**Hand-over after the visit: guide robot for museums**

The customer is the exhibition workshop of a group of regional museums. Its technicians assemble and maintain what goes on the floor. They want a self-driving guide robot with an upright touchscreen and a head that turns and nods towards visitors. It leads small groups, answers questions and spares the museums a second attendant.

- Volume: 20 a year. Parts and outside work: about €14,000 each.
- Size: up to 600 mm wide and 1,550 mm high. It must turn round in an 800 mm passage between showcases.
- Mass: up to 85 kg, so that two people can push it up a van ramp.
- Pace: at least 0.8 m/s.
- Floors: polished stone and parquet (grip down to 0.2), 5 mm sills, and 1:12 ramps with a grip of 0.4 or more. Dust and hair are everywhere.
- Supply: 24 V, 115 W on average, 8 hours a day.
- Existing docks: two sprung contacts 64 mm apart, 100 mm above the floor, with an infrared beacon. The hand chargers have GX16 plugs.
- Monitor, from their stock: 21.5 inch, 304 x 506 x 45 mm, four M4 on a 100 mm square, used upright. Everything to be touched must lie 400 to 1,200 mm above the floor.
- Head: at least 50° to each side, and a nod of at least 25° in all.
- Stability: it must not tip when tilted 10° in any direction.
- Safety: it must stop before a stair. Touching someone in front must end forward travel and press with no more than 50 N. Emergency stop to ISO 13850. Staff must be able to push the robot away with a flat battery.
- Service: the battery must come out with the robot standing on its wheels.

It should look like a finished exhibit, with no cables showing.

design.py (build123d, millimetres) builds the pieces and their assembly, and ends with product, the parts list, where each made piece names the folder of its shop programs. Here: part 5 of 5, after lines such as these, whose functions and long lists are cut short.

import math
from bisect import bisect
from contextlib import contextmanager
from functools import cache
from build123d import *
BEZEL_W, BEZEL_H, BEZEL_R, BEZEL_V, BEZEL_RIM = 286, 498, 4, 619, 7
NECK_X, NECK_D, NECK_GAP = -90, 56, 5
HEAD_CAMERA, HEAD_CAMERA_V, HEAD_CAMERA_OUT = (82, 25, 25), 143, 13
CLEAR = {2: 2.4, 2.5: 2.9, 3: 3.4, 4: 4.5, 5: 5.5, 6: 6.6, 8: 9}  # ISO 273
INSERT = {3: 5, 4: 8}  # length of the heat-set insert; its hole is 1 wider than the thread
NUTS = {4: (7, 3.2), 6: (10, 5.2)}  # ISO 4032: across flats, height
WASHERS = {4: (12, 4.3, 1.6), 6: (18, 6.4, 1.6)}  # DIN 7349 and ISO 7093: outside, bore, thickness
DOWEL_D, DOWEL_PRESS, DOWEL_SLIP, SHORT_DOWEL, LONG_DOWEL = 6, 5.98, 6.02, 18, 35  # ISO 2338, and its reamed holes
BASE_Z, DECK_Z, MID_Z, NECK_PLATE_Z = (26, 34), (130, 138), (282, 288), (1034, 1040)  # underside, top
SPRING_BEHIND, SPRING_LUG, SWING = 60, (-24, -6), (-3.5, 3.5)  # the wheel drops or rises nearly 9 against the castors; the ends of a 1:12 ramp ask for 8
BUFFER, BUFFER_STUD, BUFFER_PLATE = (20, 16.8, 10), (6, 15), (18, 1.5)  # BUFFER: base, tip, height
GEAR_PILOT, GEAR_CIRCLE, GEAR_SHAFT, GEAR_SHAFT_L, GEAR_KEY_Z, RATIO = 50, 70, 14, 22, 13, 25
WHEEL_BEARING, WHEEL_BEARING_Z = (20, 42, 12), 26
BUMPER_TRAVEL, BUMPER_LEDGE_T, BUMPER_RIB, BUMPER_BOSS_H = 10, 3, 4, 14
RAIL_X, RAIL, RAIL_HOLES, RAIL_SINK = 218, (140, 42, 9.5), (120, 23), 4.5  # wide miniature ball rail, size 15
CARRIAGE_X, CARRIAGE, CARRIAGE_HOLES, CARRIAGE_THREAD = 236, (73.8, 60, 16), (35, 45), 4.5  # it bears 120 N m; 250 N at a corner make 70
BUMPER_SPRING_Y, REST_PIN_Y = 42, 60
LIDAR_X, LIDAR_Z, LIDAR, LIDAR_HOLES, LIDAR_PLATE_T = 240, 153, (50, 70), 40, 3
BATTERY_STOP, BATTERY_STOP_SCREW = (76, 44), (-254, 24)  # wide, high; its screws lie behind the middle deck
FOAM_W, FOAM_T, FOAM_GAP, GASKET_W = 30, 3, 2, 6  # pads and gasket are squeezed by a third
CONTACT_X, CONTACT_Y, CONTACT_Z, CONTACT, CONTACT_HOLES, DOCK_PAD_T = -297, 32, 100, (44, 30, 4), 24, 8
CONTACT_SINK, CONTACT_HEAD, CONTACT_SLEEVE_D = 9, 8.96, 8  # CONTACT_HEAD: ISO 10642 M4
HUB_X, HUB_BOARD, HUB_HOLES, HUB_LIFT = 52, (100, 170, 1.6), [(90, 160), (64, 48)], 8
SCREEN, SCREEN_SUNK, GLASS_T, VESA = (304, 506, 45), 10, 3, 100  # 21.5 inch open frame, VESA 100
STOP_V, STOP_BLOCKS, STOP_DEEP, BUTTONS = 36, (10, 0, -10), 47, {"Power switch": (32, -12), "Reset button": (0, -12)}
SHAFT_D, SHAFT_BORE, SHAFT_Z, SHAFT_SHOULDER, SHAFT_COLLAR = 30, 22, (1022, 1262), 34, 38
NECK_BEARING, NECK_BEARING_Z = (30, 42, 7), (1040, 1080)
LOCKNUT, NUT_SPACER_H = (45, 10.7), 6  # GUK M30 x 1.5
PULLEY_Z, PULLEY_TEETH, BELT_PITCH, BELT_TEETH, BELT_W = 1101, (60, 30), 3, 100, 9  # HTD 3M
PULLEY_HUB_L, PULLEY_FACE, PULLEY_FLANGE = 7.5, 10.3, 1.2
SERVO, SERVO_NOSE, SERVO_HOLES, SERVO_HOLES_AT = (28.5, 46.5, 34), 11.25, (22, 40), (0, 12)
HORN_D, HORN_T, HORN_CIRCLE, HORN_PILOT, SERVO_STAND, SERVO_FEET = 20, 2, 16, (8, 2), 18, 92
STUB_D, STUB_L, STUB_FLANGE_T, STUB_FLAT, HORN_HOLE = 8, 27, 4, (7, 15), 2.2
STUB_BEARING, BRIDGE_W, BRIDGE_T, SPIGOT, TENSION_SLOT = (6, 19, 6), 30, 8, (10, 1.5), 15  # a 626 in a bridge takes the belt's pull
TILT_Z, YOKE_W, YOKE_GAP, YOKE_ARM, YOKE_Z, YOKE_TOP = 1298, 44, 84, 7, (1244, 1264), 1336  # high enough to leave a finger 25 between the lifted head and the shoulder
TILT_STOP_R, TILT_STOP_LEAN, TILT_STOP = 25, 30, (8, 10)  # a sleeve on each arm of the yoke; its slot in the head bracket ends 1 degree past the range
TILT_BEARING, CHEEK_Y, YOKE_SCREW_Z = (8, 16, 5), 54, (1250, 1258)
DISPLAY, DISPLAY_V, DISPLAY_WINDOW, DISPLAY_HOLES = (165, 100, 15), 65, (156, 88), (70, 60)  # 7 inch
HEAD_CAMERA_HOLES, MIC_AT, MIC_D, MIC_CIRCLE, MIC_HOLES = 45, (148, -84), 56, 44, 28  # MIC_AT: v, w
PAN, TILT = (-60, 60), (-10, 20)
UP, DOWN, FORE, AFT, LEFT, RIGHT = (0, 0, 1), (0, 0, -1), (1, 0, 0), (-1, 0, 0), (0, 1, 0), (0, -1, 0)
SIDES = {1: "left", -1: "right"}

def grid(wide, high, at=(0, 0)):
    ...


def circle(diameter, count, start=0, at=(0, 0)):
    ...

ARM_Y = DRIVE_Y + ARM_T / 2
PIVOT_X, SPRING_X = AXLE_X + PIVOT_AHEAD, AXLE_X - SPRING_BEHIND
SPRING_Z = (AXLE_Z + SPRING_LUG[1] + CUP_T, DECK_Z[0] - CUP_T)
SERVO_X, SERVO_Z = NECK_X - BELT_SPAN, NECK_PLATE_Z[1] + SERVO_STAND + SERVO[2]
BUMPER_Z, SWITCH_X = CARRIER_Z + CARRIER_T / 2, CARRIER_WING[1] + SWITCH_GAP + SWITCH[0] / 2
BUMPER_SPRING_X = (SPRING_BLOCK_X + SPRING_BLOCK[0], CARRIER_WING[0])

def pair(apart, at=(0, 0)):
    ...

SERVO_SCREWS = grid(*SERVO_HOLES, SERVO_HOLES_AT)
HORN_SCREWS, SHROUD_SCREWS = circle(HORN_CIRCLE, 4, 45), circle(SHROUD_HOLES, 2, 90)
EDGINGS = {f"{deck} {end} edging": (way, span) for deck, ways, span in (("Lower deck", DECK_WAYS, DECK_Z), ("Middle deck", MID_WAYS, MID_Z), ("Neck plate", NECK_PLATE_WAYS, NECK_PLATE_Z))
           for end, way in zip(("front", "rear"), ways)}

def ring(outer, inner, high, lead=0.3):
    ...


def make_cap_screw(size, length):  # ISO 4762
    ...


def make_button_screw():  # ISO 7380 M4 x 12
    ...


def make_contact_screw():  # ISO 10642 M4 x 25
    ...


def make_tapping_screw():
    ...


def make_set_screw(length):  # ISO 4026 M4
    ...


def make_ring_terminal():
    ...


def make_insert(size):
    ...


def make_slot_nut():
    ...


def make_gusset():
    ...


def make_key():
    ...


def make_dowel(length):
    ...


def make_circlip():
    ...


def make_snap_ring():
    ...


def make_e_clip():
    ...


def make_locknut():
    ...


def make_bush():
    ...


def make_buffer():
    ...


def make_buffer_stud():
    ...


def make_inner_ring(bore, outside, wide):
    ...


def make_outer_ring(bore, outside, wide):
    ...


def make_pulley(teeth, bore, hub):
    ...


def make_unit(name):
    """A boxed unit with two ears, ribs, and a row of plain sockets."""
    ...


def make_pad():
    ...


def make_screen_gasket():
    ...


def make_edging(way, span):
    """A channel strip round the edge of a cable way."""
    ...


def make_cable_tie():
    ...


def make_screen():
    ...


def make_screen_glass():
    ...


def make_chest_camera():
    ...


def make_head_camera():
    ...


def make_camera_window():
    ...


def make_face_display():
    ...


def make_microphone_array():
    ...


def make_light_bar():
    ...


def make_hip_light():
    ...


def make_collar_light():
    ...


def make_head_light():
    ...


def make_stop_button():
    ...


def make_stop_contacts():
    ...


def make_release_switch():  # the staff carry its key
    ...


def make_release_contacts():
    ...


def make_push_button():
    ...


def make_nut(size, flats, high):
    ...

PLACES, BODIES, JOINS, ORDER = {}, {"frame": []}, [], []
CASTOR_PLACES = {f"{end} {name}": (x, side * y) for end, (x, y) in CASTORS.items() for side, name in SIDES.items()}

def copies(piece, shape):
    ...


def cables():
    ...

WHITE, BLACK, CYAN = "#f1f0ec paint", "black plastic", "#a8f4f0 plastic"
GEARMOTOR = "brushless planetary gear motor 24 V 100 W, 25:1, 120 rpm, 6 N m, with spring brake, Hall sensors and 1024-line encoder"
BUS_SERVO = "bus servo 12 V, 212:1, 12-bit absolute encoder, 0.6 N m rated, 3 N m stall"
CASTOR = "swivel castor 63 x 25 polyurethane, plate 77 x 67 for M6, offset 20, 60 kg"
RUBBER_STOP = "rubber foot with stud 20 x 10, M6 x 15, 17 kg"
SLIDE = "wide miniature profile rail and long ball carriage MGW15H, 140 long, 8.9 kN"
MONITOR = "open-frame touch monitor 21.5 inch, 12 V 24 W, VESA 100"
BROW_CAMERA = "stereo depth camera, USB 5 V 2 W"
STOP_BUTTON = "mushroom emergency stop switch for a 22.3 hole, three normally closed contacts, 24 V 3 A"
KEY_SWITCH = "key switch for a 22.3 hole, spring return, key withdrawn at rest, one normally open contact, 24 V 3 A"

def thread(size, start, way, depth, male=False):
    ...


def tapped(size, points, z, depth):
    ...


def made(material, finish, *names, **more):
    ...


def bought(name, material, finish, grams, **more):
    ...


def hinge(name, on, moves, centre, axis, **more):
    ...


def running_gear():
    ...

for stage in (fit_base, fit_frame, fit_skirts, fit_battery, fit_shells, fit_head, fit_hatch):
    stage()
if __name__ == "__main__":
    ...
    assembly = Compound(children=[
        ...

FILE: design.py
        *copies("Chest camera", make_chest_camera()),  # Chest camera
        *copies("Head camera", make_head_camera()),  # Head camera
        *copies("Face display", make_face_display()),  # Face display
        *copies("Microphone array", make_microphone_array()),  # Microphone array
        *copies("Light bar", make_light_bar()),  # Light bar
        *copies("Hip light", make_hip_light()),  # Hip light
        *copies("Collar light", make_collar_light()),  # Collar light
        *copies("Head light", make_head_light()),  # Head light
        *copies("Stop button", make_stop_button()),  # Stop button
        *copies("Gusset", make_gusset()),  # Gusset
        *copies("Slot nut", make_slot_nut()),  # Slot nut
        *copies("Key", make_key()),  # Key
        *copies("Circlip", make_circlip()),  # Circlip
        *copies("Snap ring", make_snap_ring()),  # Snap ring
        *copies("E-clip", make_e_clip()),  # E-clip
        *copies("Locknut", make_locknut()),  # Locknut
        *copies("Buffer", make_buffer()),  # Buffer
        *copies("Buffer stud", make_buffer_stud()),  # Buffer stud
        *copies("Buffer nut", make_nut(6, *NUTS[6])),  # Buffer nut
        *copies("Tapping screw", make_tapping_screw()),  # Tapping screw
        *copies("Contact screw", make_contact_screw()),  # Contact screw
        *copies("Ring terminal", make_ring_terminal()),  # Ring terminal
        *copies("Foam pad", make_pad()),  # Foam pad
        *copies("Strap felt", make_pad()),  # Strap felt
        *copies("Screen gasket", make_screen_gasket()),  # Screen gasket
        *copies("Cable tie", make_cable_tie()),  # Cable tie
        *copies("Touchscreen", make_screen()),  # Touchscreen
        *copies("Touchscreen glass", make_screen_glass()),  # Touchscreen glass
        *copies("Head camera window", make_camera_window()),  # Head camera window
        *copies("Stop button contacts", make_stop_contacts()),  # Stop button contacts
        *copies("Stop button nut", make_nut(22, 26, 6)),  # Stop button nut
        *copies("Button nut", make_nut(16, 19, 2.5)),  # Button nut
        *copies("Power switch", make_push_button()),  # Power switch
        *copies("Reset button", make_push_button()),  # Reset button
        *copies("Brake release switch", make_release_switch()),  # Brake release switch
        *copies("Brake release nut", ring(28.6, 22, 5, 0)),  # Brake release nut
        *copies("Brake release contacts", make_release_contacts()),  # Brake release contacts
        *copies("Neck pulley", make_pulley(PULLEY_TEETH[0], SHAFT_D, 44)),  # Neck pulley
        *copies("Servo pulley", make_pulley(PULLEY_TEETH[1], STUB_D, 22)),  # Servo pulley
        *copies("Pivot bush", make_bush()),  # Pivot bush
        *copies("Stop pin", make_dowel(SHORT_DOWEL)),  # Stop pin
        *copies("Short dowel", make_dowel(SHORT_DOWEL)),  # Short dowel
        *copies("Long dowel", make_dowel(LONG_DOWEL)),  # Long dowel
        *copies("Shell screw", make_button_screw()),  # Shell screw
        *copies("Contact nut", make_nut(4, *NUTS[4])),  # Contact nut
        *copies("Contact sleeve", ring(CONTACT_SLEEVE_D, 4.3, DOCK_PAD_T, 0)),  # Contact sleeve
        *copies("Washer M4", ring(*WASHERS[4], 0)),  # Washer M4
        *copies("Washer M6", ring(*WASHERS[6], 0)),  # Washer M6
        *copies("Axle washer", ring(22, CLEAR[6], 2, 0)),  # Axle washer
        *copies("Lidar spacer", ring(8, CLEAR[4], LIDAR_Z - LIDAR_PLATE_T - DECK_Z[1], 0)),  # Lidar spacer
        *copies("Tilt stop", ring(TILT_STOP[0], CLEAR[4], TILT_STOP[1], 0)),  # Tilt stop
        *copies("Hub spacer", ring(6, CLEAR[3], HUB_LIFT, 0)),  # Hub spacer
        *copies("Motor driver", make_unit("Motor driver")),  # Motor driver
        *copies("Computer", make_unit("Computer")),  # Computer
        *copies("Fuse block", make_unit("Fuse block")),  # Fuse block
        *copies("Safety relay", make_unit("Safety relay")),  # Safety relay
        *copies("Contactor", make_unit("Contactor")),  # Contactor
        *copies("Brake battery", make_unit("Brake battery")),  # Brake battery
        *copies("Router", make_unit("Router")),  # Router
        *copies("Amplifier", make_unit("Amplifier")),  # Amplifier
        *copies("Converter 19 V", make_unit("Converter")),  # Converter 19 V
        *copies("Converter 12 V", make_unit("Converter")),  # Converter 12 V
        *copies("Converter 5 V", make_unit("Converter")),  # Converter 5 V
        *copies("Wheel bearing inner ring", make_inner_ring(*WHEEL_BEARING)),  # Wheel bearing inner ring
        *copies("Wheel bearing outer ring", make_outer_ring(*WHEEL_BEARING)),  # Wheel bearing outer ring
        *copies("Neck bearing inner ring", make_inner_ring(*NECK_BEARING)),  # Neck bearing inner ring
        *copies("Neck bearing outer ring", make_outer_ring(*NECK_BEARING)),  # Neck bearing outer ring
        *copies("Tilt bearing inner ring", make_inner_ring(*TILT_BEARING)),  # Tilt bearing inner ring
        *copies("Tilt bearing outer ring", make_outer_ring(*TILT_BEARING)),  # Tilt bearing outer ring
        *copies("Stub bearing inner ring", make_inner_ring(*STUB_BEARING)),  # Stub bearing inner ring
        *copies("Stub bearing outer ring", make_outer_ring(*STUB_BEARING)),  # Stub bearing outer ring
        *copies("Lower deck front edging", make_edging(*EDGINGS["Lower deck front edging"])),  # Lower deck front edging
        *copies("Middle deck front edging", make_edging(*EDGINGS["Middle deck front edging"])),  # Middle deck front edging
        *copies("Middle deck rear edging", make_edging(*EDGINGS["Middle deck rear edging"])),  # Middle deck rear edging
        *copies("Neck plate front edging", make_edging(*EDGINGS["Neck plate front edging"])),  # Neck plate front edging
        *copies("Neck plate rear edging", make_edging(*EDGINGS["Neck plate rear edging"])),  # Neck plate rear edging
        *copies("Insert M3", make_insert(3)),  # Insert M3
        *copies("Insert M4", make_insert(4)),  # Insert M4
        *copies("Set screw M4x8", make_set_screw(8)),  # Set screw M4x8
        *copies("Set screw M4x12", make_set_screw(12)),  # Set screw M4x12
        *copies("Screw M2x8", make_cap_screw(2, 8)),  # Screw M2x8
        *copies("Screw M2x16", make_cap_screw(2, 16)),  # Screw M2x16
        *copies("Screw M2.5x6", make_cap_screw(2.5, 6)),  # Screw M2.5x6
        *copies("Screw M2.5x10", make_cap_screw(2.5, 10)),  # Screw M2.5x10
        *copies("Screw M3x6", make_cap_screw(3, 6)),  # Screw M3x6
        *copies("Screw M3x8", make_cap_screw(3, 8)),  # Screw M3x8
        *copies("Screw M3x16", make_cap_screw(3, 16)),  # Screw M3x16
        *copies("Screw M3x35", make_cap_screw(3, 35)),  # Screw M3x35
        *copies("Screw M4x10", make_cap_screw(4, 10)),  # Screw M4x10
        *copies("Screw M4x12", make_cap_screw(4, 12)),  # Screw M4x12
        *copies("Screw M4x16", make_cap_screw(4, 16)),  # Screw M4x16
        *copies("Screw M4x20", make_cap_screw(4, 20)),  # Screw M4x20
        *copies("Screw M4x30", make_cap_screw(4, 30)),  # Screw M4x30
        *copies("Screw M5x10", make_cap_screw(5, 10)),  # Screw M5x10
        *copies("Screw M5x12", make_cap_screw(5, 12)),  # Screw M5x12
        *copies("Screw M5x16", make_cap_screw(5, 16)),  # Screw M5x16
        *copies("Screw M5x20", make_cap_screw(5, 20)),  # Screw M5x20
        *copies("Screw M5x35", make_cap_screw(5, 35)),  # Screw M5x35
        *copies("Screw M5x40", make_cap_screw(5, 40)),  # Screw M5x40
        *copies("Screw M6x10", make_cap_screw(6, 10)),  # Screw M6x10
        *copies("Screw M6x12", make_cap_screw(6, 12)),  # Screw M6x12
        *copies("Screw M6x16", make_cap_screw(6, 16)),  # Screw M6x16
        *copies("Screw M6x20", make_cap_screw(6, 20)),  # Screw M6x20
        *copies("Screw M6x55", make_cap_screw(6, 55)),  # Screw M6x55
        *copies("Screw M8x20", make_cap_screw(8, 20)),  # Screw M8x20
    ])

    numbered = [(k + 1, side, name) for k, (side, name) in enumerate(SIDES.items())]
    product = {
        "name": "Museum guide robot",
        "yearly": 20,
        "pieces": {
            **made("ABS", WHITE, "Front shell", "Rear hatch", "Side panel left", "Side panel right"),
            **made("PA12", WHITE, "Hip shell", "Shoulder cap", "Skirt left", "Skirt right", "Bumper", "Dock panel", "Service panel", "Camera pod", "Head front",
                   "Head back"),
            **made("PA12", "#d9dbdd paint", "Bezel"),
            **made("PA12", BLACK, "Slot liner", "Speaker baffle", "Low corner left", "Low corner right", "Neck shroud"),
            **made("PA12", BLACK, "Hip trim", "Collar trim", flexible=True),  # 1.5 mm strips that spring into their grooves
            **made("PA12", "grey plastic", "High corner left", "High corner right", "Low lug left", "Low lug right", "High lug left", "High lug right",
                   "Side frame left", "Side frame right", "Cable saddle", "Skirt bracket"),
            **made("ABS", BLACK, "Side trim"),
            **made("ABS", "white plastic", "Seam batten"),
            **made("acrylic", "#0e1014 plastic", "Visor"),  # smoked, so that the display shines through
            **made("acrylic", CYAN, "Light guide"),
            **made("fabric", "black fabric", "Speaker cloth"),
            **made("mild steel S235", "zinc steel", "Base plate", "Bumper carrier", "Castor seat"),
            **made("aluminium 6061-T6", "aluminium", "Lower deck", "Middle deck", "Neck plate", "Electronics tray", "Lidar plate", "Lower post",
                   "Upper post", "Castor block", "Swing arm", "Pivot block", "Bearing housing", "Wheel hub", "Neck housing", "Neck shaft", "Inner spacer", "Outer spacer",
                   "Nut spacer", "Yoke", "Horn spacer", "Bridge post", "Pulley bridge"),
            **made("aluminium 6063-T6", "aluminium", "Mast"),
            **made("aluminium 5052-H32", "aluminium", "Head bracket"),
            **made("steel DC01", "zinc steel", "Battery tray", "Battery strap", "Battery stop", "Screen cradle", "Servo bracket"),
            **made("stainless steel 303", "stainless steel", "Axle", "Axle spacer", "Pivot pin", "Pulley stub", "Tilt pin"),
            **made("acetal (POM)", BLACK, "Neck sleeve", "Spring cup", "Spring block"),
            **made("brass C260", "nickel", "Charge contact"),
            **made("spring steel", "spring steel", "Wheel spring", "Bumper spring"),
            **made("FR4", "green", "Hub board"),
            "Gearbox": bought(GEARMOTOR, "steel", "blackened steel", 650, threads=tapped(5, circle(GEAR_CIRCLE, 4, 45), 0, -10)),
            "Gearbox output": bought(GEARMOTOR, "steel", "steel", 400),
            "Motor stator": bought(GEARMOTOR, "steel", "black paint", 450),
            "Motor rotor": bought(GEARMOTOR, "steel", "steel", 200),
            "Brake": bought(GEARMOTOR, "steel", "zinc steel", 200),
            "Encoder": bought(GEARMOTOR, "PC", BLACK, 25),
            "Tyre": bought("press-on polyurethane tyre 160 x 40 for a 140 rim", "rubber", "dark grey rubber", 220),
            "Castor plate": bought(CASTOR, "zinc steel", "zinc steel", 153),
            "Castor fork": bought(CASTOR, "zinc steel", "zinc steel", 150),
            "Castor wheel": bought(CASTOR, "rubber", "grey", 65),
            "Servo case": bought(BUS_SERVO, "aluminium", BLACK, 77, threads=tapped(2.5, SERVO_SCREWS, 0, -5) + tapped(2.5, SERVO_SCREWS, -SERVO[2], 5)),
            "Servo horn": bought(BUS_SERVO, "aluminium", "aluminium", 5, threads=tapped(2, HORN_SCREWS, HORN_T, -5)),
            "Neck pulley": bought("timing pulley HTD 3M, 60 teeth, 9 mm belt, bore 30", "aluminium 6061", "aluminium", 78, threads=[thread(4, (SHAFT_D / 2, 0, PULLEY_HUB_L / 2), FORE, 7)]),
            "Servo pulley": bought("timing pulley HTD 3M, 30 teeth, 9 mm belt, hub 22, bore 8", "aluminium 6061", "aluminium", 25, threads=[thread(4, (STUB_D / 2, 0, PULLEY_HUB_L / 2), FORE, 7)]),
            "Belt": bought("timing belt HTD 3M, 9 wide, endless, 300 long, 100 teeth", "rubber", "black rubber", 6, flexible=True),
            "Battery": bought("lithium-ion battery pack 24 V 55 Ah with protection board (BMS), 30 A main fuse, thermistor, switch input, CAN and two fused one-way charge ports",
                              "ABS", "dark blue plastic", 11000),
            "Brake battery": bought("NiMH buffer module 24 V 0.3 Ah with its own charger and fuse", "ABS", BLACK, 200),
            "Fuse block": bought("fuse block 24 V 30 A, 6 blade fuses, with minus bus", "PA6", BLACK, 250),
            "Contactor": bought("DC contactor 24 V 40 A, two poles, forcibly guided", "PA6", "grey plastic", 250),
            "Safety relay": bought("safety relay 24 V 2 W, two channels, manual reset, two instant safety contacts and two delayed by 1.5 s, 6 A", "PA6", "yellow plastic", 220),
            "Motor driver": bought("brushless servo driver 24 V, 10 A, 20 A peak, CAN, encoder, forward-enable and quick-stop inputs, safe torque off (STO), "
                                   "brake output fed only by its own supply input or its 24 V release input", "aluminium", "black paint", 380),
            **{f"Converter {volts} V": bought(f"DC-DC converter 24 V to {volts} V, 10 A", "aluminium", "aluminium", 260) for volts in (19, 12, 5)},
            "Computer": bought("fanless box computer 19 V 20 W", "aluminium", "dark grey paint", 1400),
            "Router": bought("LTE and wireless LAN router with Ethernet switch, 5 V 3 W", "aluminium", "grey paint", 150),
            "Amplifier": bought("stereo amplifier module 12 V, 2 x 10 W", "aluminium", "black paint", 130),
            "Touchscreen": bought(MONITOR, "steel", "black paint", 4300, threads=tapped(4, grid(VESA, VESA), -SCREEN[2], 10)),
            "Touchscreen glass": bought(MONITOR, "glass", "#39446e plastic", 1000),
            "Face display": bought("display module 7 inch, USB 5 V 3 W", "glass", BLACK, 230, threads=tapped(3, grid(*DISPLAY_HOLES), -DISPLAY[2], 8)),
            "Lidar": bought("laser scanner 270 degrees, 10 m, Ethernet, 12 V 4 W", "PC", BLACK, 130, threads=tapped(3, grid(LIDAR_HOLES, LIDAR_HOLES), 0, 7)),
            "Sonar": bought("ultrasonic sensor module, two transducers, 5 V 15 mA", "ABS", BLACK, 10),
            "Drop sensor": bought("infrared distance sensor 20 to 150 mm, 5 V 12 mA", "ABS", BLACK, 4),
            "Stair sensor": bought("laser time-of-flight distance sensor 0.1 to 4 m, 250 Hz, 0 to 10 V output and NPN switching output, 12 V 50 mA", "ABS", BLACK, 10),
            "Beacon receiver": bought("infrared receiver module 38 kHz, 5 V 2 mA", "ABS", "light grey plastic", 2),
            "Charger socket": bought("GX aviation connector, 16 mm panel socket, 2 pins, 125 V, 7 A", "zinc alloy, nickel plated", "nickel", 11,
                                     threads=[thread(16, (0, 0, 0), UP, 11.5, male=True)]),
            "Lead coupler": bought("keyed two-pole wire-to-wire connector 3 A, in a self-adhesive holder", "PA6", BLACK, 3),
            "Bumper rail": bought(SLIDE, "stainless steel", "steel", 400),
            "Bumper carriage": bought(SLIDE, "stainless steel", "steel", 215, threads=tapped(4, grid(*CARRIAGE_HOLES), CARRIAGE[2], -CARRIAGE_THREAD)),
            "Bumper switch": bought("inductive proximity sensor, 2 mm, NPN normally open, 12 V 10 mA", "PBT", "orange plastic", 30),
            "Chest camera": bought("depth camera with two lenses, USB 5 V 2 W", "aluminium", BLACK, 90),
            "Head camera": bought(BROW_CAMERA, "aluminium", "aluminium", 68, threads=tapped(3, pair(HEAD_CAMERA_HOLES), -HEAD_CAMERA[2], 7)),
            "Head camera window": bought(BROW_CAMERA, "glass", BLACK, 4),
            "Microphone array": bought("six-microphone array module, USB 5 V 0.5 W", "FR4", "green", 12),
            "Speaker": bought("loudspeaker 77 mm, 8 ohm 10 W", "steel", "black paint", 220),
            "Fan": bought("fan 80 x 25 with finger guards, 12 V 1.5 W", "PBT", BLACK, 75),
            "Light bar": bought("LED bar 12 V 2 W, cyan, self-adhesive", "aluminium", "aluminium", 50),
            **{name: bought(f"flexible LED strip in a PVC sheath, cyan, 12 V 1 W, cut to {length}", "PVC", CYAN, length // 50, flexible=True)
               for name, length in (("Hip light", 600), ("Collar light", 550), ("Head light", 300))},
            "Stop button": bought(STOP_BUTTON, "PA6", "red plastic", 28, threads=[thread(22, (0, 0, 0), DOWN, 13, male=True)]),
            "Stop button nut": bought(STOP_BUTTON, "PA6", "grey plastic", 2, threads=tapped(22, [(0, 0)], 0, 6)),
            "Stop button contacts": bought(STOP_BUTTON, "PA6", "grey plastic", 28),
            **{name: bought(f"{kind} push button 16 mm, 24 V 2 A", "stainless steel", "stainless steel", 18, threads=[thread(16, (0, 0, 0), DOWN, 20, male=True)])
               for name, kind in zip(BUTTONS, ("latching", "momentary"))},
            "Brake release switch": bought(KEY_SWITCH, "zinc alloy", "chrome", 36, threads=[thread(22, (0, 0, -2), DOWN, 14, male=True)]),
            "Brake release nut": bought(KEY_SWITCH, "PA6", "grey plastic", 2.5, threads=tapped(22, [(0, 0)], 0, 5)),
            "Brake release contacts": bought(KEY_SWITCH, "PA6", "grey plastic", 20),
            "Button nut": bought("hex lock nut M16x1, 19 across flats, 2.5 high", "brass", "nickel", 2.5, threads=tapped(16, [(0, 0)], 0, 2.5)),
            **{f"{kind} bearing {side} ring": {"bought": name} for kind, name in (("Wheel", "BEARING 6004"), ("Tilt", "BEARING 688"), ("Stub", "BEARING 626"))
               for side in ("inner", "outer")},
            **{f"Neck bearing {side} ring": bought("sealed ball bearing 6806, 30 x 42 x 7", "bearing steel", "steel", grams) for side, grams in (("inner", 9), ("outer", 17))},
            "Pivot bush": bought("flanged composite bush 12 x 14 x 9, flange 20", "mild steel strip with sintered bronze and PTFE lining", "tin-plated steel", 4),
            "Circlip": bought("bore circlip DIN 472 42 x 1.75, groove 44.5 x 1.85", "spring steel", "blackened spring steel", 5.4, flexible=True),
            "Snap ring": bought("bore snap ring SB 42 x 1.5 without lugs, groove 43.2 x 1.6", "spring steel", "blackened spring steel", 3.3, flexible=True),
            "E-clip": {"bought": "DIN6799 9"},
            "Locknut": bought("self-locking slotted nut GUK M30x1.5, with nylon ring", "steel", "zinc steel", 65, threads=tapped(SHAFT_D, [(0, 0)], 0, LOCKNUT[1])),
            "Key": bought("parallel key DIN6885 A 5 x 5 x 14, steel C45", "steel C45", "steel", 2.5),
            **{name: {"bought": f"ISO2338 {DOWEL_D}x{length}"} for name, length in (("Stop pin", SHORT_DOWEL), ("Short dowel", SHORT_DOWEL), ("Long dowel", LONG_DOWEL))},
            "Buffer": bought(RUBBER_STOP, "rubber", "black rubber", 2.7),
            "Buffer stud": bought(RUBBER_STOP, "zinc steel", "zinc steel", 5.8, threads=[thread(BUFFER_STUD[0], (0, 0, 0), UP, BUFFER_STUD[1], male=True)]),
            "Buffer nut": {"bought": "ISO4032 M6"},
            "Gusset": bought("cast corner bracket 40 x 40 x 28 for slot 8", "aluminium", "aluminium", 35),
            "Slot nut": bought("slot nut M6 with sprung ball, for 30 profile, slot 8", "mild steel", "zinc steel", 11, threads=tapped(6, [(0, 0)], 1.2, -6.7)),
            "Axle washer": bought("washer DIN 440 M6, 22 x 2", "mild steel", "zinc steel", 5),
            "Washer M4": bought("thick washer DIN 7349 M4, 12 x 1.6", "mild steel", "zinc steel", 1.2),
            "Washer M6": bought("large washer ISO 7093 M6, 18 x 1.6", "mild steel", "zinc steel", 2.8),
            "Contact sleeve": bought("brass round spacer M4 x 8, plain, outside 8", "brass", "nickel", 2.4),
            "Lidar spacer": bought("aluminium round spacer M4 x 12, plain, outside 8", "aluminium", "aluminium", 1),
            "Tilt stop": bought("aluminium round spacer M4 x 10, plain, outside 8", "aluminium", "aluminium", 0.9),
            "Hub spacer": bought("aluminium round spacer M3 x 8, plain, outside 6", "aluminium", "aluminium", 0.4),
            "Foam pad": bought(f"self-adhesive EPDM foam tape {FOAM_W} x {FOAM_T}, cut to {BATTERY_STOP[0]}", "foam", "black rubber", 1),
            "Strap felt": bought(f"self-adhesive soft felt tape {FOAM_W} x {FOAM_T}, cut to {BATTERY_STOP[0]}", "felt", "black fabric", 1),
            "Screen gasket": bought(f"self-adhesive EPDM foam tape {GASKET_W} x {FOAM_T}, cut to {2 * (BEZEL_W + BEZEL_H - GASKET_W)}", "foam", "black rubber", 4),
            **{name: bought(f"rubber edge grommet strip for {span[1] - span[0]} mm plate, cut to {2 * abs(long - wide) + math.pi * min(long, wide):.0f}", "rubber", "black rubber", 3, flexible=True)
               for name, ((long, wide, _), span) in EDGINGS.items()},
            "Cable tie": bought("nylon cable tie, 4.8 wide, closed round a flat bundle", "pa66", "natural white nylon", 1.4),
            "Ring terminal": bought("bare tinned copper ring terminal for M4 and 2.5 mm2", "copper, tinned", "tin", 0.8),
            "Shell screw": {"bought": "ISO7380 M4x12", "finish": "blackened steel"},
            "Contact screw": {"bought": "ISO10642 M4x25"},
            "Contact nut": {"bought": "ISO4032 M4"},
            "Tapping screw": {"bought": "TAPPING 2.9x9.5"},
            **{f"Insert M{size}": {"bought": f"INSERT M{size}x{length}"} for size, length in INSERT.items()},
            **{name: {"bought": name.replace(kind, standard)} for kind, standard in (("Screw", "ISO4762"), ("Set screw", "ISO4026")) for name in PLACES if name.startswith(kind + " M")},
        },
        "bodies": BODIES,
        "joins": JOINS,
        "joints": [
            *running_gear(),
            {"name": "bump", "type": "slide", "on": "frame", "moves": "bumper", "at": [CARRIAGE_X, 0, BASE_Z[1] + RAIL[2]], "axis": AFT, "range": [0, BUMPER_TRAVEL]},
            # Pan and tilt have the controller's ranges. Beyond them, pins stop the neck, and the yoke's two tilt stops the head.
            hinge("pan", "frame", "neck", (NECK_X, 0, NECK_BEARING_Z[1]), UP, range=PAN),
            hinge("pan pulley", "frame", "pan pulley", (SERVO_X, 0, SERVO_Z), UP),
            hinge("tilt", "neck", "head", (NECK_X, 0, TILT_Z), RIGHT, range=TILT),
        ],
        "stops": [
            *({"joint": f"{name} swing", "at": angle, "between": [f"Swing arm-{k}", f"Buffer-{n}"]} for k, _, name in numbered for n, angle in enumerate(SWING, 2 * k - 1)),
            *({"joint": "tilt", "at": angle + over, "between": ["Head bracket-1", "Tilt stop-1"]} for angle, over in zip(TILT, (-1, 1))),
            {"joint": "bump", "at": 0, "between": ["Bumper carrier-1", "Long dowel-1"]},
            {"joint": "bump", "at": BUMPER_TRAVEL, "between": ["Bumper-1", "Lower deck-1"]},
        ],
        "couples": [
            *({"follows": f"{name} rotor", "drive": f"{name} wheel", "ratio": RATIO, "between": [f"Motor rotor-{k}", f"Gearbox output-{k}"], "unit": True} for k, _, name in numbered),
            {"follows": "pan pulley", "drive": "pan", "between": ["Servo pulley-1", "Neck pulley-1"], "belt": "Belt-1"},
        ],
        "springs": [
            *({"copy": f"Wheel spring-{k}", "from": [f"{name} arm", [SPRING_X, side * ARM_Y, SPRING_Z[0]]], "to": ["frame", [SPRING_X, side * ARM_Y, SPRING_Z[1]]]} for k, side, name in numbered),
            *({"copy": f"Bumper spring-{k}", "from": ["bumper", [BUMPER_SPRING_X[1], side * BUMPER_SPRING_Y, BUMPER_Z]],
               "to": ["frame", [BUMPER_SPRING_X[0], side * BUMPER_SPRING_Y, BUMPER_Z]]} for k, side, _ in numbered),
        ],
        # Wheels: 0.32 N m x 25 x 0.8, and 0.7 N m at the driver's peak. Pan: 0.6 N m x 2 x 0.9. The servos' current is limited to half their stall torque.
        # The controller keeps to 0.8 m/s2, to 0.2 m/s backward, and to 0.1 m/s within 0.5 m of anything that lidar or sonars find in its path.
        # It stops in 6 mm from 0.1 m/s, within the 8.5 that the bumper has left. From 1 m/s it takes 630, and 100 more for 0.1 s of delay,
        # within the stair sensors' 1050; for that the tyres need a grip of 0.15.
        "drives": [
            *({"joint": f"{name} wheel", "by": [f"Motor stator-{k}", f"Motor rotor-{k}"], "rated": 6, "peak": 14, "speed": 720, "brake": True} for k, _, name in numbered),
            {"joint": "pan", "by": ["Servo case-1", "Servo horn-1"], "rated": 1, "peak": 2.5, "speed": 60},
            {"joint": "tilt", "by": ["Servo case-2", "Servo horn-2"], "rated": 0.6, "peak": 1.5, "speed": 40},
        ],
        "rolls": {"along": FORE, "wheels": [*([f"{name} wheel", f"Tyre-{k}"] for k, _, name in numbered),
                                            *([f"{name} castor", f"Castor wheel-{k + 1}"] for k, name in enumerate(CASTOR_PLACES))]},
        # Rails
        #   24 V, 30 A, fused in the pack, 6 mm2: battery to the fuse block; the power switch wakes the battery's own protection switch.
        #   Charging: the dock's contacts (9 A, 2.5 mm2) and the hand charger's socket (5 A, 1.5 mm2), each to a fused one-way port of the battery.
        #   24 V, 2 A each, ahead of the contactor: fuse block to the safety relay, and to the brake battery's charger.
        #   24 V brake rail, 0.6 A: the safety relay's third contact, and a lead to each driver's brake supply. Its fourth feeds the contactor's coil and both STO inputs.
        #   The relay's first contact feeds both quick-stop inputs, through the STO leads. First and second open at once, third and fourth after 1.5 s.
        #   24 V release rail, 0.6 A: brake battery, the stop button's third contact, the key switch, both drivers' release inputs.
        #   24 V drive rail, 10 A, 22 A peak, fused 20 A: fuse block, 4 mm2, contactor, 2.5 mm2 to each motor driver.
        #   19 V, 10 A: converter to both computers (2 A).
        #   12 V, 10 A: converter to touchscreen (2 A), amplifier (2 A), lidar (0.3 A) and hub board (1.5 A, 4 A peak).
        #   12 V head rail, 2.4 A peak: hub board, the safety relay's second contact, back to the hub board's servo socket.
        #   5 V, 10 A: converter to the router; the hub board makes its own 5 V for the near sensors.
        # Loads
        #   Wheel motors with Hall sensors, brakes and encoders: their side's driver, by one cable each.
        #   The drivers and the battery, which reports charge and dock contact, hang on the hub board's CAN.
        #   Pan and tilt servos: the head rail and the hub board's servo bus, chained through the neck's bore.
        #   Sonars, stair and drop sensors and beacon receivers: inputs of the hub board. Fans and lights: its switched outputs, a socket each.
        #   Bumper switches, and the stair sensors' switching outputs (on while the floor is within 1750): four relays on the hub board, in series with
        #   the drivers' forward-enable inputs. A bump, a stair or a broken lead brakes forward travel; the robot can still back away.
        #   Stop button (two channels) and reset button: safety relay, which opens quick stop and head rail at once,
        #   and contactor, brake rail and STO after 1.5 s, when the drives have braked from 1 m/s in 1.25 s. No brake has current then,
        #   whatever a driver or the key switch does: the brakes fall. The head goes limp as soon as the button is pressed.
        #   Brake release switch: while its key is held over and the stop button is out, the robot can be pushed, with a flat or tripped pack too.
        #   Lidar and computers: Ethernet to the router. Cameras, touchscreen, face display, microphones, hub board and amplifier: the computers.
        "cables": cables(),
        "order": ORDER,
        "show": [
            {"move": {"roll": 500}, "seconds": 1.5},
            {"light": True, "seconds": 0.3},
            {"move": {"pan": -45, "tilt": 15}, "seconds": 1},
            {"move": {"tilt": -8}, "seconds": 0.7},
            {"move": {"pan": 45, "tilt": 5}, "seconds": 1.6},
            {"move": {"pan": 0, "tilt": 0, "roll": 900}, "seconds": 1.4},
        ],
        "spec": {"grams": 77000, "size": [640, 505, 1415], "volts": 24, "watts": 115, "run_hours": 8},
    }
